**Remote-control wall-climbing spider**

**Who it is for**
- Children from eight up who want a toy that startles the family: a black widow that runs up the wall and over the ceiling.
- We sell online, so buyers judge it by a short video and by the first ten minutes at home.

**The product**
- A toy spider with eight moving legs, fangs and glowing red eyes.
- A hand-held controller that also recharges it; no mains charger.
- 100,000 sets a year.

**Play**
- Drives and steers on floors, painted walls, doors, glass and ceilings.
- At least 0.2 m/s straight up a wall.
- At least 10 minutes of wall play per charge; recharged within 90 minutes.
- If the signal drops out, it stops and stays up.
- Works from 4 m away; three sets can play in one room.

**Size**
- Spider: within 220 × 190 × 70 mm, legs at any point of their movement; 85 g at most, ready to run.
- Controller: within 150 × 120 × 40 mm, for a child's two hands, on AA cells (IEC R6).

**Knocks and handling**
- Survives a 2 m fall onto a hard floor, on its back.
- A leg that is held or pushed must not stop the drive or break.
- Works straight from the box after a 1 m parcel drop.

**Safety**
- EN 71-1 and EN IEC 62115.
- The controller's cells are reached only with a tool, and any fastener that frees them stays attached.
- A 3 mm rod pushed through any opening must not touch the spider's rechargeable cell.

# The design

**What it takes to stay on a wall**

At the 85 g limit the spider weighs 0.83 N. On a wall that weight pulls along the surface, so something must press driven rubber against the paint. With a friction coefficient of 0.8 the press must exceed 1.0 N, before any drag.

A propeller could supply it. A 60 mm disc pushing 1.0 N needs at least 1.0^1.5 / √(2 × 1.2 × 0.0028) = 12 W, over 3 A from one lithium cell. Ten minutes would take more than 0.5 Ah, in a heavier cell. Suction under the belly holds pressure with very little flow, so I choose that.

**A suction room under the belly**

A ring of 0.05 mm PET film closes the gap between belly and wall. Its flaps touch the wall along a rectangle of about 37 × 86 mm, or 32 cm². Pressure fades under the lips, so I count 28 cm². At 850 Pa that gives 2.4 N.

The fan is a 28 mm radial impeller at 32,000 rpm. Its rim runs at 47 m/s, where ½ρu² is 1,320 Pa, so 850 Pa is a fair expectation. I estimate 0.8 A on a wall. At about 0.77 mN m per ampere that is 0.6 mN m, against the motor's rated 1.2.

A perfect seal would cook the motor. A 0.25 mm slit at each corner of the skirt lets in about 0.2 L/s, which the hood leads inward and up a chimney along the bare can.

**Wheels carry, legs perform**

Legs that really walked would lift and lower the belly, and the skirt needs a steady 1.5 mm gap. So two hidden wheels drive and steer, and the legs only wave.

Both wheels stand on one line under the middle of the suction, 43.2 mm apart, outside the skirt. Two more wheels would either need driving or take load from the driven pair. Instead a skid at nose and tail stands 0.7 mm clear and limits the rocking.

The centre of mass lies about 17.5 mm off the wall. Heading up, the tail skid, 47 mm behind the axle, takes 0.73 × 17.5 / 47 = 0.3 N. The lips take about 0.7 N. The tyres keep 2.4 − 0.7 − 0.3 = 1.4 N.

**Gears that hold without current**

The climbing force is 0.73 N of weight plus about 0.2 N of drag. At a 10 mm wheel radius that is 4.7 mN m for each wheel, and about 5.3 with the legs. A 6 × 15 mm coreless motor gives 0.3 mN m. Through 28 × 31 / 11 = 79 to 1, at 27 % efficiency, that makes 6.4 mN m at 257 rpm.

A spur train of that ratio would need more stages and could roll back. A single-start worm of 4.8 mm pitch diameter has a lead angle of 4.8°, so it locks and needs no brake. Worms and axle gears are acetal, middle gears and cases nylon, axles 1.5 mm stainless wire. The two drives are identical, one turned half round.

**Eight legs from two cranks**

Each wheel carries a crank pin 2 mm off centre. It slides an acetal link fore and aft. One pin on the link works the front leg pair outside its pivot, the other works the rear pair inside its pivot, so the pairs swing against each other by about 9 to 10.5° each way.

A rigid link would jam the wheel when a child grips a leg. A hairpin spring moulded into the link, about 0.7 N/mm, takes the whole stroke instead.

The legs are polypropylene, which bends rather than snaps. They are cored from below, but their inner necks stay almost solid. Each hub has 0.19 mm of play over 4.9 mm of post, so toes 90 mm out can sag about 3.5 mm. I set them high enough to stay about 2 mm off the wall while the body sits level. A bridge ties the four post tops together.

**Falling on its back**

Two metres at 74 g is 1.45 J. The body shell is polypropylene only 0.75 mm thick, so that it dents and springs back. If it gives 15 mm, the mean force is about 97 N. About 23 mm stays free above the cell, and 19 mm above its shield.

The cell, 6 × 20 × 31.5 mm and 300 mAh, stands on end between the drives on foam tape. The front of its pocket rises to 36 mm as a shield behind the leg openings. The protection board on top of the pouch reaches 2.4 + 0.8 + 31.5 = 34.7 mm, so a shield of 31 mm, though past the pouch, would leave 3.7 mm of the board bare to a 3 mm rod.

**Controller and charger**

I choose infrared at 38 kHz over radio: the receiver is one small bought part without an aerial, and a three-way switch on the controller picks the channel. The price is line of sight. The receiver looks out of the back of the abdomen, which hides it from someone low in front.

Four AA cells give 6 V and charge the spider at 0.36 A. Two thumb rockers tip 4° onto tactile switches. The charging lead lives under a flap. The door's 2.6 mm screw is waisted to 1.9 mm in a 2.3 mm hole, so its thread keeps it from dropping out of the door.

**Making 100,000**

At this volume moulds pay for nearly every piece, so walls are drafted and most inside corners rounded. The gears, their cases, wheels, links and impeller are nylon or acetal, the chassis and the controller's housing ABS. The skirt is die-cut, the battery contacts are stamped, the axles are headed from wire and the tyres pressed from natural rubber. Motors, cells, switches, connectors and screws are bought.

**Wires and order of building**

The spider's board is a ring round the fan's chimney. Leads from the three motors, cell, lamp and receiver plug in from above, and none crosses a moving joint. Polyfuses guard the motors: 1.75 A for the fan, 0.5 A for each wheel.

Everything drops onto the chassis from above: drives, links, legs, bridge, fan, fangs, board, cell. The skirt is taped beneath. The shell closes with three screws, and the receiver's lead has slack for lifting it. In the controller, the loose keys lie in the face-down upper shell while the finished base shuts them in.

**Check against the brief**

- Volume: the processes suit 100,000 sets a year, but the output isn't shown; mould cavities, cycle times and assembly time are to be worked out.
- Spider size: met; about 199 × 164 × 59 mm over the full leg swing.
- Mass: met on paper. My group-by-group sum is 74 g, and I use that for both the rating and the grip; a rating of 65 g would hide 9 g of the load on the tyres.
- Grip on walls and ceilings: to be tested. Climbing needs 0.93 / 1.4, a friction coefficient of about 0.7. Dusty or rough paint may defeat it; if the tyres slip there, they need a grippier rubber or the fan more pressure before release. Steering, and driving on floors, doors and glass, are to be tested too.
- Speed: met by calculation, 257 rpm × 63 mm = 0.27 m/s.
- Play time: to be tested; 0.3 Ah at 1.6 A is 11 minutes on paper, a thin margin. The motor's heat is to be tested too.
- Recharge: 0.3 / 0.36 is 50 minutes plus the final taper; to be tested.
- Signal loss: the wheels lock and the fan runs on, but only until the cell is empty. Then it drops, perhaps onto a face, so the board flashes the eyes from 0.03 Ah left. Play time has only about a minute to spare, and this keeps within it: the first 0.27 Ah at 1.6 A gives 10 minutes. The last 0.03 Ah holds the spider still at 0.8 A for about 2 minutes, or drives it for 1, to fetch it down. To be tested, with the cell voltage that marks this point.
- Range and three sets: missed from low in front, otherwise to be tested. The controller offers three channels, but the spider has no channel switch. Once switched on, it must therefore obey the first channel on which it hears both of the controller's buttons held together, and keep to it until it is switched off; this function isn't in the model yet. Spiders switched on together would all take the first controller's channel, so the instructions must have each set started this way before the next is switched on. The 4 m must be tried with the blind zone in front. Someone in that zone has no line of sight, so a second receiver must look forward, at the cost of a part and its leads. Its socket under the curved skin, the path and slack of its leads and its input on the board are to be worked out.
- Controller size: met, 132 × 108 × 34 mm over the thumb domes.
- Held leg: to be tested. The spring takes the full stroke, but adds up to 0.7 N/mm × 3.2 mm × 1.7 mm = 3.8 mN m at the wheel. With climbing that makes about 9, above the rated 6.4 but half of the 18 at stall. The spring's life is open too.
- Fall and parcel drop: to be tested.
- Cell access: tool and captive screw met; the 3 mm rod, with the 36 mm shield, and both standards are to be tested. The shield covers only the front of the cell's sides, so the rod must also be tried slanting in behind it. If it reaches the cell, the shield must run further back along both sides.

The model below still has a single receiver and lacks the channel function; both hold up its release.

design.py (build123d, millimetres) builds the pieces and their assembly, and ends with product, the parts list, where each made piece names the folder of its shop programs. Part 1 of 3:

FILE: design.py
"""Wall-climbing toy spider with its infrared controller and charger."""

import functools
import math

from build123d import *


# ---------------------------------------------------------------- general
DRAFT = 1  # degrees, on moulded walls
LEAST_DRAFT, PIN_DRAFT = 0.7, 0.6  # on ribs and long bosses; on pins and in pilot holes
PRESS, SNUG = 0.04, 0.03  # interference of pressed hubs: on knurls and switch levers, on plain shafts
CRUSH = 0.1  # how far a rib stands into the motor can that it grips
PLAY = 0.1  # of a steel shaft in a moulded bush
SCREW, PILOT, CLEAR, BOSS = 1.7, 1.35, 2.0, 3.8  # the spider's tapping screws and their holes
LEAD_IN = 0.3
WALL = 0.95  # of the spider's inner mouldings
CORNER_R, ROOT_R = 0.5, 0.25  # inside their walls' corners, and at the roots of their ribs and bosses

# ---------------------------------------------------------------- body shell
# A lobe: its right half in plan from tail to nose, the y of its crown, its height, and how full its arch is.
SKIN, LOBE_FOOT = 0.75, 3
ABDOMEN = ([(0, -68.5), (12.5, -65.5), (23.5, -57), (31, -43), (33.5, -28), (31, -14.5), (26, -3), (20.5, 8), (12, 16.5), (0, 19.5)], -20, 59, 2.35)
THORAX = ([(0, 1), (13, 2.5), (23, 9.5), (25.2, 18), (23.8, 26), (20, 32), (9, 36), (0, 36.8)], 18, 32.5, 2.25)
HEAD_Y, HEAD_R = 40, 13.7
HEAD = ([(HEAD_R * math.sin(math.radians(a)), HEAD_Y - HEAD_R * math.cos(math.radians(a))) for a in range(0, 181, 30)], HEAD_Y, 24.6, 2.7)
WRINKLES, WRINKLE_DEPTH, WRINKLE_WIDTH = (-18, -5, 7, 20, 48), 0.7, 2.6  # on the thorax, in degrees from straight across
# The shell's lower edge, as y and z: it rises over the links and the leg levers.
RIM = [(-75, 4), (-7, 4), (-6.5, 8.5), (0.5, 8.5), (1, 11.8), (16, 11.8), (16.5, 6), (19.3, 6), (19.8, 11.8), (37, 11.8), (38, 7), (45, 7), (48, 9.5), (52, 9.5)]
PALP = [((7.8, 49, 9.5), 2.4), ((8, 52, 9.7), 2.2), ((8.4, 54.5, 11.7), 1.9), ((8.9, 57, 14), 2.5), ((9.1, 59, 14.6), 2.6), ((9.3, 61.5, 13.7), 2.1),
        ((9.5, 64, 12), 2.1), ((9.7, 66.5, 10.4), 2.1), ((9.7, 67.9, 9.8), 1.6), ((9.7, 68.6, 9.6), 0.5)]  # centre, radius
SPINNERET = [((2.5, -67.9, 4), 2.2), ((2.5, -69.2, 4), 2.1), ((2.5, -70.3, 4), 1.7), ((2.5, -71, 4), 1.1), ((2.5, -71.3, 4), 0.5)]  # half round, on the rim
TAIL_BUMP = ((18, -61.3, 4), 1.9)
NECK_BLEND = 0.6
EYES = [(2.3, 44.3, 2.6), (6.7, 44, 1.4), (5.3, 40.4, 1.4), (1.8, 39.4, 1.4)]  # x, y, diameter, on each side
EYE_RIM, EYE_PROUD, EYE_PLATE_Z = 0.7, 0.5, 17.6
EYE_PLATE_TOP, EYE_GRIP, EYE_PRESS = 18.7, 3, 0.08  # the two large eyes are pressed into a sleeve
EYE_SLOT, EYE_ROOM = 0.4, 0.3  # one seat of the sleeve is a slot, and the holes in the skin are wider, so that all eight eyes go in
BROW_HALF, BROW_Y, SEAM_WIDTH, SEAM_DEPTH = 5.8, 47.3, 0.45, 0.25  # the seam round the face plate
MOUTH_HALF, MOUTH_TOP = 5.3, 16.6
WINDOW_Y, LENS_D, RECEIVER_Z, RECEIVER_TILT = -49.9, 4, 48.7, 42  # the receiver lies under the skin, and its lens stands out of it
RECEIVER_SIZE, RECEIVER_HEAD, RECEIVER_LEGS = (5, 7, 2.8), 2.5, 2.7
RECEIVER_RIB_R, RECEIVER_CRUSH = 0.8, 0.15  # a rib on each cheek of its socket stands so far into the receiver
SHELL_SCREWS, SHELL_SEAT = [(0, 31), (-22.3, -50.8), (22.3, -50.8)], 12
FANG = [((2.5, 49.5, 14), 2.4), ((2.5, 52, 14), 2.5), ((2.6, 54.5, 13.8), 2.5), ((2.5, 57, 12.9), 2.1), ((2.3, 59, 11.6), 1.5), ((2.1, 60.6, 10.2), 0.9), ((2.1, 61.2, 9.7), 0.4)]
FANG_SCREW_Y, LAMP_Y, FANG_TAB = 46.5, 40.8, (12.8, 14.2)

# ---------------------------------------------------------------- legs
# A leg of the right side: root, then the necks between its five bulges, then its tip.
LEVER_Z, LEVER_THICK, LEVER_ROOT, LEVER_HALF = 10.3, 2.4, 3, 4.2
FRONT_PIVOT, REAR_PIVOT = (7, 21), (16, 9.5)
FRONT_LEGS = [[(22, 32.8, LEVER_Z), (27, 36.7, 11), (43, 49.5, 29), (44, 61, 29), (34.5, 82, 20.5), (26.5, 99.5, 13.5), (22, 115, 13)],
              [(26.5, 26.3, LEVER_Z), (32.6, 28, 11), (53.5, 33, 29), (60, 41, 29.5), (59.5, 66, 20.5), (59.5, 90, 13), (62.5, 106, 12.5)]]
REAR_LEGS = [[(28, 12, LEVER_Z), (34.5, 11.3, 11), (53.5, 4, 30.5), (60.5, -3.5, 30), (63, -28, 16.5), (65.5, -50, 7.5), (69, -66.5, 7.5)],
             [(27.4, 5, LEVER_Z), (33, 2, 11), (48.5, -11, 30), (51.5, -20.5, 30), (44, -42.5, 20), (37, -64, 13.5), (33.5, -81, 15)]]
NECKS, BULGES = (3.1, 3.3, 3.0, 2.3, 2.5), (4.7, 3.8, 4.0, 3.6)  # radii, from the root outward
TOE = [(0, NECKS[4]), (0.2, 3.1), (0.4, 3.3), (0.6, 3.15), (0.8, 2.6)]  # along the last bulge, radius
TOE_TIP = [TOE[-1], (0.87, 2.27), (0.93, 1.82), (0.975, 1.2), (1, 0.5)]
COLLAR_R, COLLAR_HALF, RING_R = 4.2, 1.9, 3.6
LEG_LAND, LEG_UNDER = 0.7, 30  # cored from below, where the round ends so many degrees under its widest line
NECK_WALLS, BULGE_WALLS = (3.2, 3.0, 1.2, 1.2, 0.8), (1.4, 0.95, 0.75, 0.75, 0.75)  # the inner necks, which bend most, are all but solid
POST_D, POST_SHOULDER_D, SPIGOT_D, HUB_D, JOURNAL_PLAY = 4.2, 5.2, 3.2, 6.6, 0.2
HUB_FOOT, HUB_TOP, POST_TOP = 7.7, 12.6, 12.8
BRIDGE_THICK, BRIDGE_STRAP = 1, 2.6  # ties the tops of the four posts together

# ---------------------------------------------------------------- chassis, links and skirt
BELLY, FLOOR, RIB, RIB_TOP = 1.5, 2.4, 1.05, 5.4
PAN_INSET, PAN_FRONT, NOSE_R = 1, -6.8, 11.8  # the pan closes the abdomen from below
BREAST = [(20.5, PAN_FRONT - 1), (20.5, 27.5), (10, 35)]
AXLE_Y, AXLE_Z, DRIVE_X, FAN_Y = -17, 10, 14, -45  # both wheels on one line, under the middle of the suction and close to the centre of mass
SEAT_PLAY, SEAT_HORN, WHEEL_SLOT = 0.05, (3, 10.8), 7.3  # a drive's seat: play, width and top of the horns at its widest; half the length of a wheel's slot
INLET_D, GRILLE_BAR = 15, 1.0
WELL_D = 3.9  # room for a screw head
SKIDS, SKID_GAP = [(0, 38), (0, -64)], 0.7  # more than the suction draws the belly down: only one touches at a time, so the tyres keep the load
LINK_X, LINK_THICK, LINK_FOOT, LINK_PLATE_TOP, LINK_BAR_TOP, SLIDE_PLAY = 24.6, 1.6, RIB_TOP + 0.1, 7.5, 8.3, 0.2
PRONG, FORK_ROOM_TOP, FORK_TOP, GUIDE_Y, GUIDE_LENGTH = 3.2, 13.3, 15.5, -29, 2.5
CRANK, CRANK_ANGLE, CRANK_PIN_D = 2, 24, 2  # the angle is counted from the top
FRONT_PIN, REAR_PIN, PIN_D, PIN_FOOT_D = (16.5, 25.6), (3.5, 9.5), 3, 4.2
# A hairpin of about 0.7 N/mm lies between fork and plate. It takes the whole stroke if a leg is held or pushed, and the plate's slots then stop on the posts.
HAIRPIN, HAIRPIN_R, HAIRPIN_THICK, LINK_STOP = [(26, -4.3), (-25, 1.5), (21, 1.5)], 1.6, 1.15, CRANK + 0.3
HAIRPIN_TOP, HAIRPIN_SLOPE = 13, (3, 21)  # it is tallest at its bend, which bears most, and slopes down to the bar's height
HAIRPIN_LUG, HAIRPIN_ROOTS = (20, 22, 5), (2, 1)  # the lug that joins it to the plate: its sides and its end; the radii of its roots on bar and lug
LINK_PLATE = [(21.7, 3.3), (21.7, 13), (19, 17), (19, 27.8), (5, 27.8), (2.8, 25.5), (2.8, 14), (1.2, 12), (1.2, 7.2), (11, 7.2), (13, 3.3)]
SKIRT_CREASE, SKIRT_TAPE, SKIRT_THICK, SKIRT_R, SKIRT_PIP_R = (14, 38.4), 2.2, 0.05, 0.8, 1  # half sizes; the film is soft enough for the suction to lay it on the wall
SKIRT_ANGLE, SKIRT_TURN, SKIRT_TOE, SKIRT_SLIT = 18, 45, 0.3, 0.25  # a flap's slope, its upturned edge, and the slit at each corner that lets in the cooling air
SKIRT_FREE = 6  # free, a flap slopes so much more: it follows the wall when the spider rocks on its skids
SKIRT_LIP = (BELLY - SKIRT_THICK - (2 * SKIRT_R + SKIRT_THICK) * (1 - math.cos(math.radians(SKIRT_ANGLE)))) / math.sin(math.radians(SKIRT_ANGLE))

# ---------------------------------------------------------------- wheel drive
# In a drive, x points to the motor, y up and z outward along the axle; the case parts at z = 0.
# Worm, collars, teeth and bushes are packed with silicone grease before the case is shut.
MODULE, BACKLASH, SHIFT = 0.4, 0.08, 0.3
WORM_WHEEL_TEETH, PINION_TEETH, AXLE_GEAR_TEETH = 28, 11, 31
WORM_D, WORM_LENGTH, WORM_ROOM_D = 4.8, 4.4, 6.1
THRUST_D, THRUST_COLLAR, END_PLAY, WORM_TIP = 2.2, 0.35, 0.1, (1.4, 1.2)  # a collar at each end bears on the case, and the tip runs in a bush
GATE_ROOM = 0.7  # a gate's vestige stands up to 0.5 proud: it has this room beyond the worm's tip, and beside the pad that a gear's gated face runs on
GEAR_PIN_Y = MODULE * (PINION_TEETH + AXLE_GEAR_TEETH) / 2
WORM_X = (MODULE * WORM_WHEEL_TEETH + WORM_D) / 2
DRIVE_MOTOR = (6, 15, 0.8, 4.5, 2.2)  # coreless motor 6 x 15: can, length, shaft, shaft length, nose
MOTOR_FACE_Y = 12.55
SHAFT_D, AXLE_SPAN, GEAR_PIN_SPAN = 1.5, (-3, 8.7), (-5, 5)
WHEEL_SEAT_D, AXLE_STEP = 1.25, 6.4  # the wheel's knurl, about 1.4 across, passes the bush without touching it
KNURLS, PIN_CHAMFER = [(0, 3.5), (6.6, 8.5)], 0.15
CASE_WALL, GEAR_ROOM, AXLE_ROOM_R, WORM_WHEEL_ROOM_R = 0.9, (-1.5, 4.2), 6.6, 6.3
CASE_INNER, CASE_OUTER, CASE_R = GEAR_ROOM[0] - CASE_WALL, GEAR_ROOM[1] + CASE_WALL, AXLE_ROOM_R + CASE_WALL
GEAR_PAD_D, WORM_WHEEL_FACE, AXLE_GEAR_FACE = 3.6, GEAR_ROOM[0] + GATE_ROOM, GEAR_ROOM[1] - GATE_ROOM
CASE_SCREWS, CASE_WEB = [(-8.4, 4.8), (2.2, 17)], (3, 4)  # the web that joins the lower screw's boss to the wall: length and width
MOTOR_RIBS = (14, 20)
FOOT_X, FOOT_Z, FOOT_UNDER, FOOT_THICK = -3.8, -6.2, -3.1, 2
WHEEL_D, RIM_D, WHEEL_SPAN, TYRE_SPAN, CRANK_END = 20, 16.4, (AXLE_STEP, 9.4), (6.6, 8.6), 11.6
RIM_RIBS, RIM_RIB_HIGH = 12, 0.3

# ---------------------------------------------------------------- fan and cell
FAN_MOTOR = (8.5, 20, 1.0, 5, 3.0)  # coreless motor 8.5 x 20
IMPELLER_D, BLADES, BLADE_THICK, BLADE_FOOT, DISC = 28, 9, 0.9, FLOOR + 0.5, (6.5, 7.5)
HOUSING_R, VANES, FIN_FOOT, FAN_FACE_Z, ROOF = 16, 6, 8, 9, (10.2, 11.1)  # all of the fan's air turns in under the roof
VANE_FOOT = DISC[1] + 1  # clear of the disc's rim, which the blades cone upward at speed
CHIMNEY_R, CHIMNEY_TOP, EAR_X, EAR_SEAT = 6, 22, 19.3, 12.4  # and leaves along the motor's can
CELL_SIZE, CELL_Y, CELL_PLAY = (6, 20, 31.5), -16.4, 0.2  # pouch cell 602030, on end
CELL_TAPE = (5, 19, 0.8)  # holds it on its pocket's floor; the room over it stays free, since the shell dents in a fall
CELL_FOOT = FLOOR + CELL_TAPE[2]
CELL_TOP, CELL_POCKET_TOP = CELL_FOOT + CELL_SIZE[2], 12.5
CELL_GUARD, CELL_GUARD_TOP = 6.5, 36  # the pocket's front runs up past the cell's protection board, and shields the cell from the legs' openings

# ---------------------------------------------------------------- spider's board
BOARD_Z, BOARD_THICK, BOARD_HOLE_R = 13.6, 0.8, CHIMNEY_R + 1.4
BOARD_TOP = BOARD_Z + BOARD_THICK
BOARD_EDGE = [(27.5, -30), (27.5, -45.5), (26.3, -48.4), (20, -48.4), (19, -49.4), (19, -56), (13, -60.5)]
BOARD_SCREWS = [(-EAR_X, FAN_Y), (EAR_X, FAN_Y)]  # they hold the fan frame too
BOARD_PROPS = [(-3.8, -31.2), (3.8, -31.2), (-2, -59)]  # on the fan's roof; they take the push on the plugs
MODE_SWITCH, MODE_LEVER, SOCKET = (25, -40.5), 8, (-25, -40.5)  # both outside the skirt
HEADERS = {"XH": (2.5, 2.45, 5.75, 7, 1.0), "PH": (2, 1.95, 4.5, 6, 0.8), "ZH": (1.5, 1.5, 3.5, 4.5, 0.7)}  # keyed, top entry: pitch, end past the last pin, width, height, hole
SOCKETS = {"cell": ("XH", 2, (0, -33.7)), "left motor": ("PH", 2, (-20, -33.3)), "right motor": ("PH", 2, (13, -33.3)), "fan": ("PH", 2, (12, -52.6)),
           "lamp": ("ZH", 2, (-7.2, -32.8)), "receiver": ("ZH", 3, (-6.5, -56.5))}  # series, poles, place
SOCKET_WALL, SOCKET_FLOOR, PLUG_HEAD = 0.5, 1.5, 2
WIRE_HOLE, PIN_HOLE, PEG_HOLE = 0.8, 0.9, 1.5
SWITCH_W, SWITCH_H, SWITCH_STEP, SWITCH_LEVER = 4.4, 4.5, 2, (2, 1.5)  # slide switches
SWITCH_PINS = {2: (-2, 0, 2), 3: (-4, -2, 2, 4)}  # the common pin of a three-way switch is the third, beside the double gap

# ---------------------------------------------------------------- controller
# Its own frame: x to the right, y toward the window. An arch is a list of shares of the outline with their heights.
PAD_PLACE = Location((86, -142, 0), (0, 0, -14))
PAD_WALL, PAD_SEAM, PAD_BOTTOM, PAD_CROWN_Y = 1.8, 14, 1, 8
PAD_OUTLINE = [(0, -47.7), (16, -46.5), (30.5, -43), (44, -35), (54, -22), (59, -5), (59, 13), (55.5, 26.5), (49.5, 37), (41, 46), (30, 53.5), (16, 58.5), (0, 60.5)]
PAD_TOP = [(1, PAD_SEAM), (0.997, 17), (0.99, 20), (0.974, 22.8), (0.94, 25), (0.88, 26.5), (0.78, 27.6), (0.62, 28.6), (0.45, 29.4), (0.27, 29.95), (0.08, 30.2)]
PAD_UNDER = [(1, PAD_SEAM), (0.997, 11), (0.99, 8), (0.976, 5.2), (0.95, 3), (0.91, 1.6), (0.86, PAD_BOTTOM)]
GRIP_OUTLINE = [(0, -49.3), (16, -48.1), (31, -44.6), (45.5, -38), (56, -27.5), (63, -13.5), (66, 1), (65.5, 14), (59.5, 32), (46, 48), (24, 60), (0, 63)]
GRIP_TOP = [(1, PAD_SEAM), (0.997, 17.5), (0.99, 21), (0.972, 24), (0.937, 26.3), (0.875, 27.7), (0.78, 28.6), (0.62, 29.7), (0.45, 30.6), (0.27, 31.2), (0.08, 31.5)]
GRIP_UNDER = [(1, PAD_SEAM), (0.997, 10.7), (0.99, 7.4), (0.976, 4.4), (0.95, 2.1), (0.91, 0.6), (0.86, 0)]
GRIP_EDGE = [(72, 15), (49, 11), (48.3, -2), (46.5, -13), (43.5, -22), (38.5, -32), (38.5, -52), (72, -52)]
GRIP_GROOVES, GROOVE_WIDTH, GROOVE_DEPTH = [(55, 3.3, -12), (52, -12, -20), (46.2, -28, -26)], 1.7, 0.6  # inner end, heading
PANEL_EDGE, PANEL_BAY, PANEL_DEPTH = [(24.3, -22), (18.5, 9), (16.4, 28.5), (16.4, 65)], (25.2, 19, 12.8), 0.4
THUMB, THUMB_HOLE_R, THUMB_R, THUMB_TOP, THUMB_FLAT_R = (32, 20), 11.7, 11.2, 34, 5.4
THUMB_RING_R, ARROW_R, SPOKE_ANGLE = 13.2, 14.8, 42
BUTTON, BUTTON_SIZE, BUTTON_TOP, BUTTON_FLANGE = (6.8, -9.2), 6.4, 31, (26.3, 27.3)
INDICATOR, INDICATOR_D = (7.8, -1), 3.2
CHANNEL_Y, POWER_Y, CAP_SIZE, CAP_FOOT, CAP_TOP, PAD_LEVER = 41.5, 34.8, (4.2, 3.6), 25.32, 29.2, 2
CAP_TONGUE = (1.3, 1.1)  # reach and thickness of the tongue that keeps a cap under the shell
EMITTER_HALF, EMITTER_Y, EMITTER_THICK, EMITTER_SUNK = 15.2, 48.3, 1.3, 0.6
FLAP_HALF, FLAP_Y, FLAP_GAP, HINGE_Y, HINGE_Z, HINGE_PIN, HOOD_D = 30, -22.1, 0.3, -23.6, 26.9, 2.4, 4.7
POCKET_Y, POCKET_WALL = -21, 1.5  # the pocket for the charging lead
FLAP_SLOT_X, FLAP_SLOT_END, FLAP_RIBS, FLAP_OPEN = 25.3, -30, [(-30.4, 4.7), (-32.8, 3.3), (-35.2, 2)], 100
CATCH_Y, CATCH_Z, CATCH_ROOT, CATCH_HALF, CATCH_THICK, CATCH_BITE = -31, 15.6, 25.6, 2, 1.4, 0.45  # sprung fingers under the flap
FLAP_PADS = (-28, -34.2)  # centre the flap in its opening
NAIL_GROOVE = [(0.98, PAD_SEAM), (0.981, PAD_SEAM + 1.8)]  # the band along the flap's lip is set back, so that a nail can lift it
LIP_INSIDE = [(0.959, PAD_SEAM), (0.957, PAD_SEAM + 8)]
LIP_SEATS = [(7, -43.4), (21, -41.6)]  # inner ends of the ribs that the shut flap rests on

# ---------------------------------------------------------------- inside the controller
PAD_SCREW, PAD_PILOT, PAD_CLEAR, PAD_BOSS, PAD_WELL = 2.6, 2.1, 2.9, 5.4, 5.6
PAD_CORNER_R = 0.7  # inside the corners of bay, pocket and grips, and round the posts
PAD_SCREWS = [(46, -13), (-46, -13), (27, 42.5), (-27, 42.5)]
PAD_BOARD_Z, PAD_BOARD_THICK = 19.2, 1.6
PAD_BOARD_TOP = PAD_BOARD_Z + PAD_BOARD_THICK
PAD_BOARD_EDGE = [(22, -15.5), (48.5, 1), (48.5, 23), (37, 38), (20.5, 38), (20.5, 45.2)]
PAD_BOARD_SCREWS = [(42.5, 5.5), (-42.5, 5.5), (16, 41.8), (-16, 41.8)]
LEAD_PADS = [(-19, -13), (-16.4, -13)]
TACT_H, TACT_TRAVEL, TACT_ARM = 4.3, 0.25, 5.8  # tactile switch 6 x 6 x 4.3
BUTTON_GAP, ROCKER_GAP, ROCKER_LIFT = 0.02, 0.15, 0.15  # a button floats on its switch; a rocker clears both of its own
TRUNNION_D, TRUNNION_END = 4, 14.6
ROCKER_Z = PAD_BOARD_TOP + TRUNNION_D / 2 + 0.1
AA_D, AA_LENGTH, AA_PITCH, AA_Y, AA_Z = 14.3, 50.3, 15, 8.5, 9.85  # IEC R6 (AA)
BAY_HALF, BAY_END, BAY_ROOF, BAY_TOP = 2 * AA_PITCH, 27.3, 17.2, 18.5
DOOR_THICK, DOOR_LAP, DOOR_SCREW_Y, DOOR_TAB_X, DOOR_NOTCH = 1.5, 0.9, 41.2, 15, 5
DOOR_SCREW_LENGTH, DOOR_SCREW_WAIST, DOOR_HOLE = 12, (1.9, 6), 2.3  # the screw's thread is wider than the door's hole, so it stays in the door
DOOR_SCREW_Z = PAD_BOTTOM + DOOR_THICK + 1.1
STRIP, CONTACT_FOOT, CONTACT_HIGH, CONTACT_HALF = 0.3, 2.6, 14.5, 5
BARB_Y, BARB_LENGTH, BARB_HIGH = 10, 1.5, 0.3
LEAF_ROOT, LEAF_LENGTH, LEAF_WIDTH, LEAF_TIP, LEAF_R, LEAF_GAP = 2.1, 7.6, 5.6, 2.6, 1.2, 0.6
LEAF_ANGLE, LEAF_FREE = 13.8, 9  # free, a leaf stands so much further out, and springs together with its frame: 2 N on the shortest cell, 4 N on the longest
EMITTER_X, EMITTER_PAD_Y, LED_PITCH = 10, 43.5, 2.54
TAG_WIDTH, TAG_X, TAG_END, TAG_HOLE, TAG_INSET = 1.2, CONTACT_HALF - 0.9, PAD_BOARD_TOP + 0.8 - CONTACT_FOOT, 1.5, 0.1
PLUG_AT, PLUG_SIZE = (10, -31), (12, 5.8, 4.4)  # as slim as a PH housing, so it enters the well in the belly
PLUG_CLIP = (7, 1.2, 3)  # each of the two cheeks that hold it in the pocket
LEAD_D, LEAD_PINCH = 1.2, 0.3

# ---------------------------------------------------------------- pose
LINK_SHIFT = CRANK * math.sin(math.radians(CRANK_ANGLE))


# ================================================================ features
def polar(r, degrees):
    return r * math.cos(math.radians(degrees)), r * math.sin(math.radians(degrees))


def both_sides(half):
    """A closed outline from its right half."""
    return half + [(-x, y) for x, y in reversed(half) if abs(x) > 1e-6]


def outline(points, radius=0):
    with BuildSketch() as sketch:
        Polygon(*points, align=None)
        if radius:
            fillet(sketch.vertices(), radius)
    return sketch.sketch.face()


def box_outline(x0, x1, y0, y1, radius=0):
    return outline([(x0, y0), (x1, y0), (x1, y1), (x0, y1)], radius)


def prism(face, z0, z1, draft=0):
    """The face, drawn at z0, run up or down to z1; with draft it narrows toward z1."""
    solid = Solid.extrude(Pos(0, 0, z0) * face, (0, 0, z1 - z0))
    if draft:
        sides = [f for f in solid.faces() if f.bounding_box().size.Z > abs(z1 - z0) / 2]
        solid = solid.draft(sides, Plane((0, 0, z0), z_dir=(0, 0, z1 - z0)), draft)
    return solid


def block(x0, x1, y0, y1, z0, z1, draft=0, radius=0):
    return prism(box_outline(*sorted((x0, x1)), *sorted((y0, y1)), radius), z0, z1, draft)


def peg(x, y, d, z0, z1, draft=0):
    """A round boss, pin or hole from z0 to z1, d across at z1 and wider by its draft at z0."""
    plane, high = Plane((x, y, z0), x_dir=(1, 0, 0), z_dir=(0, 0, z1 - z0)), abs(z1 - z0)
    return Solid.make_cone(d / 2 + high * math.tan(math.radians(draft)), d / 2, high, plane) if draft else Solid.make_cylinder(d / 2, high, plane)


def bore(x, y, d, mouth, floor, draft=0):
    """A blind hole with a lead-in at its mouth; with draft it narrows from there."""
    hole = peg(x, y, d - 2 * abs(floor - mouth) * math.tan(math.radians(draft)), mouth, floor, draft)
    return hole.fuse(peg(x, y, d - 0.1 * bool(draft), mouth, mouth + math.copysign(LEAD_IN, floor - mouth), 40))


def pocket(x0, x1, y0, y1, mouth, floor, draft=0, radius=0):
    """A square hole with a lead-in at its mouth; with draft it narrows from there."""
    flare = block(x0 - LEAD_IN, x1 + LEAD_IN, y0 - LEAD_IN, y1 + LEAD_IN, mouth, mouth + math.copysign(1.5 * LEAD_IN, floor - mouth), 45, radius and radius + LEAD_IN)
    return block(x0, x1, y0, y1, mouth, floor, draft, radius).fuse(flare)


def rounded_end(solid, end, radius):
    """The solid with the edges of its lowest (0) or highest (-1) face rounded; as a hollow, it leaves round inside corners."""
    return solid.fillet(radius, solid.faces().sort_by(Axis.Z)[end].edges())


def roots(part, z):
    """The edges along which walls, ribs and bosses rise from a floor at that height."""
    floors = [face for face in part.faces().filter_by(Plane.XY) if abs(face.center().Z - z) < 1e-4]
    rising = {edge for face in part.faces() if max(corner.Z for corner in face.vertices()) > z + 0.1 for edge in face.edges()}
    return [edge for face in floors for edge in face.edges() if edge in rising]


def corners_near(part, *points):
    """For each point, on both sides of the part, the edge that passes nearest."""
    nearby = lambda p: [edge for edge in part.edges() if (edge.position_at(0.5) - p).length < edge.length / 2 + 3]
    return list(dict.fromkeys(min(nearby(p), key=lambda edge: edge.distance_to(p)) for x, y, z in points for p in (Vector(x, y, z), Vector(-x, y, z))))


def rod(start, end, d):
    way = Vector(end) - Vector(start)
    return Solid.make_cylinder(d / 2, way.length, Plane(start, z_dir=way))


def across(points, x0, x1):
    """An outline in y and z, run along x."""
    return Solid.extrude(Face(Wire.make_polygon([(x0, y, z) for y, z in points])), (x1 - x0, 0, 0))


def turned(points):
    """An outline in radius and z, revolved about z."""
    return Solid.revolve(Face(Wire.make_polygon([(r, 0, z) for r, z in points])), 360, Axis.Z)


def with_mirror(*solids):
    return [*solids, *(s.mirror(Plane.YZ) for s in solids)]


def arch(top, fullness, count=14):
    """Shares of the outline and their heights, from a lobe's foot to its crown."""
    rings = []
    for k in range(count):
        x, z = polar(1, 87 * k / (count - 1))
        reach = (x ** fullness + z ** fullness) ** (-1 / fullness)
        rings.append((x * reach * (1 - 0.025 * z * reach), LOBE_FOOT + (top - LOBE_FOOT) * z * reach))
    return rings


def dome(half, crown_y, rings, inset=0.0, wrinkles=()):
    """A smooth solid lofted through shrinking copies of an outline; inset gives the same form so much further in."""
    plan, count, crown = Edge.make_spline([Vector(p) for p in both_sides(half)], periodic=True), 70 if wrinkles else 14, Vector(0, crown_y)
    points, folds = [], []
    for k in range(count + 1):
        p, t = plan.position_at(k / count / 2) - crown, plan.tangent_at(k / count / 2)
        bearing, inward = math.degrees(math.atan2(p.Y, abs(p.X))), Vector(-t.Y, t.X)
        points.append(p + inward * inset if 0 < k < count else Vector(0, p.Y + inward.Y * inset))
        folds.append(inward * sum(WRINKLE_DEPTH * math.exp(-((bearing - w) / WRINKLE_WIDTH) ** 2) for w in wrinkles))
    foot, squash = rings[0][1], 1 - inset / abs(rings[-1][1] - rings[0][1])

    def ring(share, z):
        right = [crown + p * share + fold * share ** 4 + Vector(0, 0, foot + (z - foot) * squash) for p, fold in zip(points, folds)]  # wrinkles fade toward the crown
        sides = right, [Vector(-p.X, p.Y, p.Z) for p in reversed(right)]
        across_ends = lambda run: [Vector(math.copysign((b - a).length, b.X - a.X), 0) for a, b in (run[:2], run[-2:])]
        return Wire([Edge.make_spline(run, across_ends(run), parameters=list(range(count + 1)), scale=False) for run in sides])

    return Solid.make_loft([ring(*r) for r in rings])


@functools.cache
def lobe(name, inset=0.0):
    half, crown_y, top, fullness = {"abdomen": ABDOMEN, "thorax": THORAX, "head": HEAD}[name]
    return dome(half, crown_y, arch(top, fullness), inset, WRINKLES if name == "thorax" else ())


def crown_at(solid, x, y):
    """The point of a solid's top over x, y, and its normal there."""
    return max(solid.find_intersection_points(Axis((x, y, 0), (0, 0, 1))), key=lambda hit: hit[0].Z)


def bead(solid, x, y, d, proud, sunk=0.6):
    """A ball that stands proud of a solid's top by so much, as a round swelling d across."""
    point, normal = crown_at(solid, x, y)
    radius = (d * d / 4 + proud * proud) / (2 * proud)
    return Solid.make_sphere(radius, Plane(point - normal * (radius - proud), z_dir=normal), angle1=90 - math.degrees(math.acos(1 - (proud + sunk) / radius)))


def feeler(rows):
    """A solid palp or fang, lofted along y through round sections that are a little flattened."""
    return Solid.make_loft([Wire([Edge.make_spline([Vector(centre) + Vector(r * s, 0, -min(r, 2.15) * c) for c, s in (polar(1, a) for a in range(0, 360, 45))],
                                                   periodic=True, parameters=list(range(9)))]) for centre, r in rows])


def leg_stations(nodes):
    """For the ring and each bulge of a leg, its stations: centre, heading in plan, radius, wall, and the stretch that keeps a sloping leg round."""
    root, *necks = [Vector(p) for p in nodes]
    runs = [(b - a).normalized() for a, b in zip(necks, necks[1:])]
    out = (necks[0] - root).normalized()
    ways = [(out + runs[0]).normalized(), runs[0], runs[2], (runs[2] + runs[3]).normalized(), (runs[3] + runs[4]).normalized(), runs[4]]
    station = lambda at, way, r, wall: (at, Vector(way.X, way.Y).normalized(), r, wall, 1 / math.hypot(way.X, way.Y))
    ring = [(0.4, NECKS[0]), (0.6, NECKS[0] + 0.1), (0.8, RING_R)]
    bulges = [[station(root + (necks[0] - root) * t, out, r, NECK_WALLS[0]) for t, r in ring] + [station(necks[0], ways[0], NECKS[0], NECK_WALLS[0])]]
    for k, (a, b) in enumerate(zip(necks, necks[1:])):
        path = Edge.make_spline([a, b], tangents=ways[1:3]) if k == 1 else Edge.make_line(a, b)  # the knee is bent, the others are straight
        swollen = lambda t: NECKS[k] + (NECKS[k + 1] - NECKS[k]) * t + (4 * BULGES[k] - 2 * NECKS[k] - 2 * NECKS[k + 1]) * t * (1 - t)
        wall = lambda t: BULGE_WALLS[k] + (NECK_WALLS[min(k + round(t), 4)] - BULGE_WALLS[k]) * (2 * t - 1) ** 4
        for rows in (TOE, TOE_TIP) if k == 4 else ([(j / 6, swollen(j / 6)) for j in range(7)],):
            bulges.append([station(path.position_at(t), (ways[k] * (1 - t) + ways[k + 1] * t).normalized(), r, wall(t)) for t, r in rows])
    return bulges


def leg_section(centre, heading, r, wall, stretch):
    """An upright section of a leg: round, and cored from below."""
    side = Vector(heading.Y, -heading.X)
    place = lambda u, v: centre + side * u + Vector(0, 0, v * stretch)
    edge, low = polar(r, -LEG_UNDER)
    half, top = max(edge - max(0.7 * wall, LEG_LAND), 0.3 * r), max(r - wall, -0.3 * r)
    back = [place(*polar(r, -LEG_UNDER + (180 + 2 * LEG_UNDER) * k / 8)) for k in range(9)]
    hollow = [place(half * c, low + (top - low) * s) for c, s in (polar(1, a) for a in (180, 145, 117, 90, 63, 35, 0))]
    return Wire([Edge.make_spline(back, parameters=list(range(9))), Edge.make_line(back[-1], hollow[0]),
                 Edge.make_spline(hollow, parameters=list(range(7))), Edge.make_line(hollow[-1], back[0])])


def leg(nodes):
    """One leg: a loft for each bulge, joined at the necks."""
    bulges = [[leg_section(*s) for s in stations] for stations in leg_stations(nodes)]
    skin = [f for wires in bulges for f in Solid.make_loft(wires).faces() if f.geom_type != GeomType.PLANE]
    return Solid(Shell([*skin, Face(bulges[0][0]), Face(bulges[-1][-1])])).fix()


def gear_outline(teeth, shift=0.0):
    """Involute teeth of 20 degrees, the first on the x axis."""
    pitch, angle = MODULE * teeth / 2, math.radians(20)
    base, root, tip = pitch * math.cos(angle), pitch + MODULE * (shift - 1.25), pitch + MODULE * (shift + 0.95)
    involute = lambda a: math.tan(a) - a
    thick = MODULE * (math.pi / 2 + 2 * shift * math.tan(angle)) - BACKLASH
    half = lambda r: math.degrees(thick / (2 * pitch) + involute(angle) - involute(math.acos(min(base / r, 1))))
    radii, edges = (root, pitch + MODULE * shift, tip), []
    for k in range(teeth):
        at = 360 * k / teeth
        rising, falling = [polar(r, at - half(r)) for r in radii], [polar(r, at + half(r)) for r in reversed(radii)]
        edges += [Edge.make_three_point_arc(*rising), Edge.make_line(rising[-1], falling[0]), Edge.make_three_point_arc(*falling),
                  Edge.make_line(falling[-1], polar(root, at + 360 / teeth - half(root)))]
    return Face(Wire(edges))


def bent_strip(straight, radius, angle, lip, thick):
    """The section of a strip that runs along +x to the origin with its inner face on y = 0, and there bends toward +y."""
    on = lambda r, a: Vector(r * math.sin(math.radians(a)), radius - r * math.cos(math.radians(a)))
    run, outer = Vector(polar(lip, angle)), radius + thick
    with BuildSketch() as section:
        with BuildLine():
            Polyline(on(radius, 0), (-straight, 0), (-straight, -thick), on(outer, 0))
            ThreePointArc(on(outer, 0), on(outer, angle / 2), on(outer, angle))
            Polyline(on(outer, angle), on(outer, angle) + run, on(radius, angle) + run, on(radius, angle))
            ThreePointArc(on(radius, angle), on(radius, angle / 2), on(radius, 0))
        make_face()
    return section.sketch.face()


def switch_holes(x, y, ways, heading=0):
    """Place and diameter of the holes for a slide switch's pins and frame legs."""
    leg = SWITCH_PINS[ways][-1] + 2.1
    row = [*((along, PIN_HOLE) for along in SWITCH_PINS[ways]), (-leg, PEG_HOLE), (leg, PEG_HOLE)]
    return [(x + polar(along, heading)[0], y + polar(along, heading)[1], d) for along, d in row]


def header_holes(series, poles, at=(0, 0), heading=0):
    pitch, d = HEADERS[series][0], HEADERS[series][4]
    return [(at[0] + x, at[1] + y, d) for x, y in (polar(pitch * (k - (poles - 1) / 2), heading) for k in range(poles))]


def header_size(series, poles):
    pitch, end, wide, high, _ = HEADERS[series]
    return pitch * (poles - 1) + 2 * end, wide, high


# ================================================================ spider: body
def eye_places():
    return [(side * x, y, d) for x, y, d in EYES for side in (1, -1)]


def mouth():
    return block(-MOUTH_HALF, MOUTH_HALF, BROW_Y + 1, HEAD_Y + HEAD_R + 1, RIM[-1][1] - 2, MOUTH_TOP, LEAST_DRAFT)


def on_receiver(along, up):
    """The y and z of a point that lies so far up the receiver's face from its lens, and so far out of it."""
    c, s = polar(1, RECEIVER_TILT)
    return WINDOW_Y + along * c - up * s, RECEIVER_Z + along * s + up * c


def make_body_shell():
    names = "abdomen", "thorax", "head"
    wide, long, thick = RECEIVER_SIZE
    with BuildPart() as shell:
        for name in names:
            add(lobe(name))
        add(lobe("head", -NECK_BLEND) & lobe("thorax", -NECK_BLEND))
        add(with_mirror(feeler(SPINNERET), Pos(TAIL_BUMP[0]) * Solid.make_sphere(TAIL_BUMP[1])))
        add(across([*RIM, (60, RIM[-1][1]), (60, 0), (RIM[0][0], 0)], -40, 40), mode=Mode.SUBTRACT)
        add(with_mirror(feeler(PALP)))
        add([bead(lobe("head"), x, y, d + 2 * EYE_RIM, EYE_PROUD) for x, y, d in eye_places()])
        add(bead(lobe("abdomen"), 0, WINDOW_Y, LENS_D + 2.6, 0.4, 1.5))
        seam = box_outline(-BROW_HALF - SEAM_WIDTH, BROW_HALF + SEAM_WIDTH, BROW_Y, 60) - box_outline(-BROW_HALF, BROW_HALF, BROW_Y + SEAM_WIDTH, 61)
        add(prism(seam.face(), 14, 30) - lobe("head", SEAM_DEPTH), mode=Mode.SUBTRACT)
        for name in names:
            add(lobe(name, SKIN), mode=Mode.SUBTRACT)
        add(mouth(), mode=Mode.SUBTRACT)
        add(peg(*SHELL_SCREWS[0], BOSS, 48, SHELL_SEAT, LEAST_DRAFT) & lobe("thorax", SKIN / 2))
        for x, y in SHELL_SCREWS[1:]:
            with BuildSketch(mode=Mode.PRIVATE) as tie:  # a rib from each rear boss to the wall
                SlotCenterPoint((1.2 * x, y - 3), (x, y), 1.5)
            add([boss & lobe("abdomen", SKIN / 2) for boss in (peg(x, y, BOSS, 42, SHELL_SEAT, PIN_DRAFT), prism(tie.face(), 42, SHELL_SEAT, PIN_DRAFT))])
        add([bore(x, y, PILOT, SHELL_SEAT, SHELL_SEAT + 6, PIN_DRAFT) for x, y in SHELL_SCREWS], mode=Mode.SUBTRACT)
        # socket of the receiver: two cheeks with a crush rib each, a front wall, and a seat for its face
        (front, low), (rear, rear_low) = on_receiver(RECEIVER_HEAD, -thick), on_receiver(RECEIVER_HEAD - long + 1, -thick)
        cheeks = [(rear - 5, rear_low), (rear, rear_low), (front, low - 0.5), (front + SKIN, low - 0.5), (front + SKIN, 58), (rear - 5, 58)]
        add(across(cheeks, -wide / 2 - SKIN, wide / 2 + SKIN) & lobe("abdomen", SKIN / 2))
        face_foot, face_top = on_receiver(RECEIVER_HEAD - long, 0), on_receiver(RECEIVER_HEAD, 0)
        seat = [face_foot, face_top, (front, face_top[1]), (front, rear_low - 1), (face_foot[0] - 2, rear_low - 1)]
        rib = turned([(0, rear_low), (RECEIVER_RIB_R - LEAD_IN, rear_low), (RECEIVER_RIB_R, rear_low + 1.8), (RECEIVER_RIB_R, face_top[1]), (0, face_top[1])])
        ribs = with_mirror(Pos(wide / 2 - RECEIVER_CRUSH + RECEIVER_RIB_R, WINDOW_Y) * rib)
        add([across(seat, (SNUG - wide) / 2, (wide - SNUG) / 2).cut(*ribs), peg(0, WINDOW_Y, LENS_D + PLAY, 58, RECEIVER_Z - 3)], mode=Mode.SUBTRACT)
        with BuildSketch(mode=Mode.PRIVATE) as sleeve:  # of the two large eyes
            SlotCenterPoint((0, EYES[0][1]), EYES[0][:2], EYES[0][2] + 2 * SKIN + 0.3)
        add(prism(sleeve.face(), 25, EYE_PLATE_TOP, PIN_DRAFT) & lobe("head", SKIN / 2))
        with BuildSketch(Plane.XY.offset(EYE_PLATE_TOP)):  # its round seat locates the cluster, and its slot clocks it
            with Locations(eye_places()[0][:2]):
                Circle(EYES[0][2] / 2)
            with Locations(eye_places()[1][:2]):
                SlotCenterToCenter(EYE_SLOT, EYES[0][2])
        extrude(amount=EYE_GRIP, mode=Mode.SUBTRACT)
        add([peg(x, y, d + EYE_ROOM, 30, EYE_PLATE_TOP + EYE_GRIP) for x, y, d in eye_places()[:2]], mode=Mode.SUBTRACT)
        add([peg(x, y, d + EYE_ROOM, 30, EYE_PLATE_Z) for x, y, d in eye_places()[2:]], mode=Mode.SUBTRACT)
    return shell.part


def lens(x, y, d, foot, top):
    """A round pin with a domed end."""
    with BuildPart() as pin:
        add(peg(x, y, d, foot, top, LEAST_DRAFT))
        fillet(pin.edges().sort_by(Axis.Z)[-1], 0.4 * d)
    return pin.part


def make_eye_cluster():
    with BuildPart() as eyes:
        add(prism(outline(both_sides([(3, 37.9), (6.6, 39.2), (8, 44), (7, 45.4), (3, 46.3)]), 0.8), EYE_PLATE_Z, EYE_PLATE_TOP))
        for x, y, d in eye_places():
            add(lens(x, y, d - 0.15, EYE_PLATE_Z + 1, round(crown_at(lobe("head"), x, y)[0].Z + EYE_PROUD + 0.1, 1)))
        for x, y, d in eye_places()[:2]:
            add(Pos(x, y, EYE_PLATE_TOP) * turned([(0, 0), ((d + EYE_PRESS) / 2, 0), ((d + EYE_PRESS) / 2, EYE_GRIP - 0.5), (d / 2 - 0.1, EYE_GRIP), (0, EYE_GRIP)]))
    return eyes.part


def make_fangs():
    with BuildPart() as fangs:
        add(with_mirror(feeler(FANG)))
        add(prism(outline(both_sides([(3.2, LAMP_Y - 3.2), (4.2, FANG[0][0][1] + 0.8)]), 0.8), *FANG_TAB))
        add([peg(0, LAMP_Y, 3 + PLAY, *FANG_TAB), peg(0, FANG_SCREW_Y, CLEAR, *FANG_TAB)], mode=Mode.SUBTRACT)  # seat of a 3 mm LED, screw hole
    return fangs.part


# ================================================================ spider: legs and links
def leg_pair(legs, pivot, pin):
    """Two legs of the right side on one lever, with a hub on the pivot and a slot for the link's pin."""
    low = LEVER_Z - LEVER_THICK / 2
    roots = [Vector(nodes[0]) for nodes in legs]
    outs = [Vector(nodes[1][0] - nodes[0][0], nodes[1][1] - nodes[0][1]).normalized() for nodes in legs]
    hub, to_pin = Vector(pivot), Vector(pin) - Vector(pivot)
    end = (roots[0] + roots[1]) / 2 - Vector(0, 0, LEVER_Z)
    way = (end - hub).normalized()
    side, end = Vector(-way.Y, way.X), end + way * 1.5
    slot = Location(pin, math.degrees(math.atan2(to_pin.Y, to_pin.X)))
    slot_run = round(2 * ((to_pin + Vector(0, LINK_STOP)).length - to_pin.length) + SLIDE_PLAY, 1)
    with BuildPart() as pair:
        with BuildSketch(Plane.XY.offset(low)):
            Polygon(*[tuple(p)[:2] for p in (hub - side * LEVER_ROOT, end - side * LEVER_HALF, end + side * LEVER_HALF, hub + side * LEVER_ROOT)], align=None)
            if to_pin.dot(way) < 0:  # the rear pair is worked by a tail inside its pivot
                SlotCenterPoint(hub + to_pin / 2, Vector(pin) + to_pin.normalized() * 0.2, 2 * LEVER_ROOT)
            with Locations(slot):
                SlotCenterToCenter(slot_run, PIN_D + SLIDE_PLAY, mode=Mode.SUBTRACT)
        extrude(amount=LEVER_THICK)
        add(peg(*pivot, HUB_D, HUB_TOP, HUB_FOOT, LEAST_DRAFT))
        add(bore(*pivot, POST_D + JOURNAL_PLAY + 0.07, HUB_FOOT, HUB_TOP, PIN_DRAFT), mode=Mode.SUBTRACT)
        for root, out in zip(roots, outs):
            with BuildSketch(Plane(root + out * 1.7, x_dir=out, z_dir=out.cross(Vector(0, 0, 1)))):  # collar
                SlotOverall(2 * COLLAR_R, 2 * COLLAR_HALF, rotation=90)
                split(bisect_by=Plane.XZ)
            revolve(axis=Axis(root, out))
        for nodes in legs:
            add(leg(nodes))
    return pair.part


@functools.cache
def make_front_legs_right():
    return leg_pair(FRONT_LEGS, FRONT_PIVOT, FRONT_PIN)


@functools.cache
def make_rear_legs_right():
    return leg_pair(REAR_LEGS, REAR_PIVOT, REAR_PIN)


def mirrored(part):
    with BuildPart() as other_hand:
        add(part)
        mirror(about=Plane.YZ, mode=Mode.REPLACE)
    return other_hand.part


def make_front_legs_left():
    return mirrored(make_front_legs_right())


def make_rear_legs_left():
    return mirrored(make_rear_legs_right())

@functools.cache
def make_right_link():
    """In the middle of its stroke: tail, fork for the crank pin, hairpin spring, and the plate with the two pins."""
    x0, x1, gap = LINK_X - LINK_THICK / 2, LINK_X + LINK_THICK / 2, (CRANK_PIN_D + SLIDE_PLAY) / 2
    lever_foot, pin_top = LEVER_Z - LEVER_THICK / 2, LEVER_Z + LEVER_THICK / 2 + 0.4
    lug_x0, lug_x1, lug_end = HAIRPIN_LUG
    with BuildPart() as link:
        with BuildSketch(mode=Mode.PRIVATE) as hairpin:
            with BuildLine():
                FilletPolyline(*HAIRPIN, radius=HAIRPIN_R)
            trace(line_width=HAIRPIN_THICK)
            add(box_outline(lug_x0, lug_x1, HAIRPIN[-1][1] - HAIRPIN_THICK / 2, lug_end))
            fillet(hairpin.vertices().sort_by_distance((lug_x0, HAIRPIN[-1][1] + HAIRPIN_THICK / 2))[0], HAIRPIN_ROOTS[1])
        add(prism(hairpin.face(), LINK_FOOT, HAIRPIN_TOP, PIN_DRAFT))
        with BuildSketch(Plane.XZ):
            Polygon((0, LINK_FOOT), (x1, LINK_FOOT), (x1, LINK_BAR_TOP), (HAIRPIN_SLOPE[1], LINK_BAR_TOP), (HAIRPIN_SLOPE[0], HAIRPIN_TOP), (0, HAIRPIN_TOP), align=None)
        extrude(amount=LINK_X, both=True, mode=Mode.INTERSECT)
        add(block(x0, x1, GUIDE_Y - GUIDE_LENGTH / 2 - CRANK, HAIRPIN[0][1], LINK_FOOT, LINK_BAR_TOP))
        fillet(link.edges().sort_by_distance((x0, HAIRPIN[0][1] - HAIRPIN_THICK / 2, LINK_FOOT + 1))[0], HAIRPIN_ROOTS[0])
        add(block(x0, x1, AXLE_Y - gap - PRONG, AXLE_Y + gap + PRONG, LINK_BAR_TOP, FORK_TOP, PIN_DRAFT))
        add(pocket(x0 - 1, x1 + 1, AXLE_Y - gap - 0.05, AXLE_Y + gap + 0.05, LINK_FOOT, FORK_ROOM_TOP, PIN_DRAFT), mode=Mode.SUBTRACT)
        with BuildSketch(Plane.XY.offset(LINK_FOOT)):
            add(outline(LINK_PLATE, 1))
            with Locations(FRONT_PIVOT, REAR_PIVOT):  # it rides on both posts
                SlotCenterToCenter(2 * LINK_STOP - SLIDE_PLAY, POST_SHOULDER_D + SLIDE_PLAY, rotation=90, mode=Mode.SUBTRACT)
        extrude(amount=LINK_PLATE_TOP - LINK_FOOT)
        for place in (FRONT_PIN, REAR_PIN):
            add(Pos(*place) * turned([(0, LINK_PLATE_TOP), (PIN_FOOT_D / 2, LINK_PLATE_TOP), (PIN_D / 2, lever_foot - 0.2), (PIN_D / 2, pin_top - LEAD_IN), (PIN_D / 2 - LEAD_IN, pin_top), (0, pin_top)]))
    return link.part


def make_left_link():
    return mirrored(make_right_link())


def post_places():
    return [(side * x, y) for x, y in (FRONT_PIVOT, REAR_PIVOT) for side in (-1, 1)]


def make_leg_bridge():
    corners = both_sides([FRONT_PIVOT, REAR_PIVOT])
    with BuildPart() as bridge:
        with BuildSketch(Plane.XY.offset(POST_TOP)):
            for start, end in zip(corners, corners[1:] + corners[:1]):
                SlotCenterPoint((Vector(start) + Vector(end)) / 2, end, BRIDGE_STRAP)
            with Locations(*corners):
                Circle(POST_SHOULDER_D / 2 + 0.2)
        extrude(amount=BRIDGE_THICK)
        add([bore(x, y, SPIGOT_D + PLAY, POST_TOP, POST_TOP + BRIDGE_THICK) for x, y in corners], mode=Mode.SUBTRACT)
    return bridge.part


# ================================================================ spider: chassis
def half_turn(solid):
    """The same feature for the other drive, turned half round the middle of the axles."""
    return [solid, solid.rotate(Axis((0, AXLE_Y, 0), (0, 0, 1)), 180)]


def abdomen_plan(inset, z):
    """The outline of the abdomen, so much further in, at that height."""
    plan = Edge.make_spline([Vector(x, y, z) for x, y in both_sides(ABDOMEN[0])], periodic=True)
    places = [(plan.position_at(k / 28), plan.tangent_at(k / 28)) for k in range(28)]
    return Wire([Edge.make_spline([p + Vector(-t.Y, t.X) * inset for p, t in places[14:] + places[:14]], periodic=True)])


def skirt_window():
    """Half sizes of the opening in the skirt."""
    return SKIRT_CREASE[0] - SKIRT_TAPE, SKIRT_CREASE[1] - SKIRT_TAPE


def make_chassis():
    foot, lean = (DRIVE_X + FOOT_Z, AXLE_Y + FOOT_X), (RIB_TOP - BELLY) * math.tan(math.radians(DRAFT))
    seat_x0, seat_x1, seat_y = DRIVE_X + CASE_INNER - SEAT_PLAY, DRIVE_X + CASE_OUTER + SEAT_PLAY, CASE_R + SEAT_PLAY
    cell_x, cell_y = CELL_SIZE[0] / 2 + CELL_PLAY, CELL_SIZE[1] / 2 + CELL_PLAY
    guide_x0, guide_x1 = LINK_X - (LINK_THICK + SLIDE_PLAY) / 2, LINK_X + (LINK_THICK + SLIDE_PLAY) / 2
    (front_x, front_y), (rear_x, rear_y) = FRONT_PIVOT, REAR_PIVOT
    rib = lambda x0, x1, y0, y1, top=RIB_TOP: block(x0, x1, y0, y1, FLOOR, top, LEAST_DRAFT)
    half = RIB / 2
    pan = Solid.make_loft([abdomen_plan(PAN_INSET, BELLY), abdomen_plan(PAN_INSET + lean, RIB_TOP)], ruled=True) & block(-40, 40, -80, PAN_FRONT, BELLY, RIB_TOP + 1, LEAST_DRAFT)
    inside = Solid.make_loft([abdomen_plan(PAN_INSET + RIB + 2 * lean, FLOOR), abdomen_plan(PAN_INSET + RIB + lean, RIB_TOP)], ruled=True)
    inside = rounded_end((inside & block(-40, 40, -80, PAN_FRONT - RIB, RIB_TOP + 1, FLOOR, LEAST_DRAFT)).solid(), 0, CORNER_R)
    with BuildPart() as chassis:
        add(pan & block(-40, 40, -80, 0, BELLY, FLOOR))
        add(prism(outline(both_sides(BREAST), 0.8), BELLY, FLOOR))
        add(with_mirror(rib(seat_x1, seat_x1 + RIB, AXLE_Y + seat_y + half, PAN_FRONT + 0.1)))
        # seats of the two drives: cheeks on both faces of the case, and a horn at each side of it where it is widest
        seat = rib(seat_x0 - RIB, seat_x1 + RIB, AXLE_Y - seat_y - RIB, AXLE_Y + seat_y + RIB) - pocket(seat_x0, seat_x1, AXLE_Y - seat_y, AXLE_Y + seat_y, RIB_TOP, FLOOR, LEAST_DRAFT)
        horns = [rib(DRIVE_X - SEAT_HORN[0] / 2, DRIVE_X + SEAT_HORN[0] / 2, AXLE_Y + side * (seat_y - 0.1), AXLE_Y + side * (seat_y + RIB + 0.1), SEAT_HORN[1]) for side in (-1, 1)]
        for feature in (seat, *horns, peg(*foot, BOSS, FLOOR, AXLE_Z + FOOT_UNDER, DRAFT)):
            add(half_turn(feature))
        # pocket of the cell, and its guard
        for top, rear, room in ((CELL_POCKET_TOP, -cell_y - 2, 0.15), (CELL_GUARD_TOP, cell_y - CELL_GUARD, 0.19)):  # the guard's mouth is wider, so that its drafted foot clears the cell
            wall = WALL + 0.3 - room + (top - FLOOR) * math.tan(math.radians(0.5))
            walls = block(-cell_x - wall, cell_x + wall, -cell_y - wall, cell_y + wall, FLOOR, top, 0.5, 1)
            walls -= pocket(-cell_x - room, cell_x + room, -cell_y - room, cell_y + room, top, FLOOR, 0.5, CORNER_R + 0.2)
            add(Pos(0, CELL_Y) * (walls & block(-10, 10, rear, 20, FLOOR, top + 1, DRAFT)))
        # guides of the links' tails; posts of the legs, on crossed ribs on which the links slide
        add(with_mirror(*(rib(x, x + way * (RIB + 0.25), GUIDE_Y - GUIDE_LENGTH / 2, GUIDE_Y + GUIDE_LENGTH / 2, LINK_BAR_TOP) for x, way in ((guide_x0 + 0.04, -1), (guide_x1 - 0.04, 1))),
                        rib(guide_x0 - half, guide_x1 + half, GUIDE_Y - half, GUIDE_Y + half)))
        add(with_mirror(rib(rear_x - half, rear_x + half, AXLE_Y + seat_y + half, front_y + 4), rib(front_x - half, front_x + half, rear_y, front_y + 6)))
        add([rib(-rear_x, rear_x, y - half, y + half) for y in (rear_y, front_y)])
        for x, y in post_places():
            add([peg(x, y, POST_SHOULDER_D - 0.05, FLOOR, HUB_FOOT - 0.1, LEAST_DRAFT), peg(x, y, POST_D - 0.03, FLOOR, POST_TOP, PIN_DRAFT), peg(x, y, SPIGOT_D, POST_TOP, POST_TOP + BRIDGE_THICK - 0.1)])
        add([peg(x, y, BOSS, FLOOR, EAR_SEAT, PIN_DRAFT) for x, y in BOARD_SCREWS])
        # nose, and the chin that stands on its edge
        chin = peg(0, HEAD_Y, 2 * NOSE_R - 0.2, BELLY, 11.4, DRAFT) - rounded_end(peg(0, HEAD_Y, 2 * NOSE_R - 2.4, 11.4, FLOOR, DRAFT), 0, CORNER_R)
        add(chin & block(-15, 15, 20, 60, BELLY, FLOOR))
        add(peg(0, FANG_SCREW_Y, BOSS, FLOOR, FANG_TAB[0], DRAFT))
        add([peg(x, y, WELL_D + 2 * WALL, FLOOR, SHELL_SEAT, DRAFT) for x, y in SHELL_SCREWS])
        fillet(roots(chassis.part, FLOOR), ROOT_R)
        add([chin & block(-15, 15, HEAD_Y - 2, 60, FLOOR, 8), chin & block(-MOUTH_HALF, MOUTH_HALF, HEAD_Y, 60, 8, 11.4, DRAFT)])
        add(pan - inside - block(-seat_x1 - half, seat_x1 + half, PAN_FRONT - 2, PAN_FRONT + 1, FLOOR, RIB_TOP))  # upstand, open in front of the drives
        with BuildSketch(Plane.XY.offset(BELLY)):  # inlet grille, and the slots of the wheels and of the switch's lever
            with Locations((0, FAN_Y)):
                Circle(INLET_D / 2)
                Circle(INLET_D / 4 + GRILLE_BAR, mode=Mode.SUBTRACT)
                Circle(INLET_D / 4)
                Rectangle(INLET_D + 1, GRILLE_BAR, rotation=45, mode=Mode.SUBTRACT)
                Rectangle(INLET_D + 1, GRILLE_BAR, rotation=-45, mode=Mode.SUBTRACT)
            with Locations(*[(side * (DRIVE_X + (TYRE_SPAN[0] + WHEEL_SPAN[1]) / 2), AXLE_Y) for side in (-1, 1)]):
                Rectangle(WHEEL_SPAN[1] - TYRE_SPAN[0] + 0.6, 2 * WHEEL_SLOT)
            with Locations(MODE_SWITCH):
                RectangleRounded(SWITCH_LEVER[1] + 1, SWITCH_LEVER[0] + 2 * SWITCH_STEP + 1, 0.5)
        extrude(amount=FLOOR + ROOT_R - BELLY, mode=Mode.SUBTRACT)
        # collar that leads the charging plug to its socket
        (x, y), (long, wide, _) = SOCKET, header_size("PH", 2)
        add(rib(x - wide / 2 - 0.2 - RIB, x + wide / 2 + 0.2 + RIB, y - long / 2 - 0.2 - RIB, y + long / 2 + 0.2 + RIB))
        add(pocket(x - wide / 2 - 0.2, x + wide / 2 + 0.2, y - long / 2 - 0.2, y + long / 2 + 0.2, BELLY, RIB_TOP, PIN_DRAFT), mode=Mode.SUBTRACT)
        for x, y in SKIDS:
            add(Pos(x, y) * turned([(0, SKID_GAP), (0.6, SKID_GAP), (1.1, SKID_GAP + 0.3), (1.5, BELLY), (0, BELLY)]))
        with Locations((0, AXLE_Y, BELLY)):  # a pip in each corner of the skirt's window locates it
            with GridLocations(*(2 * (half - SKIRT_PIP_R) for half in skirt_window()), 2, 2):
                Cone(SKIRT_PIP_R - 0.4, SKIRT_PIP_R - 0.1, 0.5, align=(Align.CENTER, Align.CENTER, Align.MAX))
        add([peg(x, y, WELL_D, BELLY, SHELL_SEAT - 1.2, LEAST_DRAFT) for x, y in SHELL_SCREWS], mode=Mode.SUBTRACT)
        add([peg(x, y, CLEAR, BELLY, SHELL_SEAT) for x, y in SHELL_SCREWS], mode=Mode.SUBTRACT)
        pilots = [*half_turn(bore(*foot, PILOT, AXLE_Z + FOOT_UNDER, FLOOR, PIN_DRAFT)), *(bore(x, y, PILOT, EAR_SEAT, EAR_SEAT - 7, PIN_DRAFT) for x, y in BOARD_SCREWS),
                  *(bore(x, y, PILOT, POST_TOP + BRIDGE_THICK - 0.1, POST_TOP - 6, PIN_DRAFT) for x, y in post_places()), bore(0, FANG_SCREW_Y, PILOT, FANG_TAB[0], FANG_TAB[0] - 9, PIN_DRAFT)]
        add(pilots, mode=Mode.SUBTRACT)  # all blind, so the suction room has no leak
    return chassis.part


def skirt_profile():
    """Along the taped face of a flap, then along its free face, from its crease outward: reach and drop at the start, the middle and the end of the crease, at the end of the slope, at the middle and the end of the upturn, and at the edge."""
    on = lambda centre, r, a: centre + Vector(r * math.sin(math.radians(a)), -r * math.cos(math.radians(a)))
    crease, outer, rising = Vector(0, SKIRT_R + SKIRT_THICK), SKIRT_R + SKIRT_THICK, SKIRT_ANGLE - SKIRT_TURN
    upturn = on(crease, outer + SKIRT_R, SKIRT_ANGLE) + Vector(polar(SKIRT_LIP, SKIRT_ANGLE))
    faces = []
    for r1, r2 in ((outer, SKIRT_R), (SKIRT_R, outer)):
        faces.append([on(crease, r1, a) for a in (0, SKIRT_ANGLE / 2, SKIRT_ANGLE)] + [on(upturn, -r2, a) for a in (SKIRT_ANGLE, SKIRT_ANGLE - SKIRT_TURN / 2, rising)]
                     + [on(upturn, -r2, rising) + Vector(polar(SKIRT_TOE, rising))])
    return faces
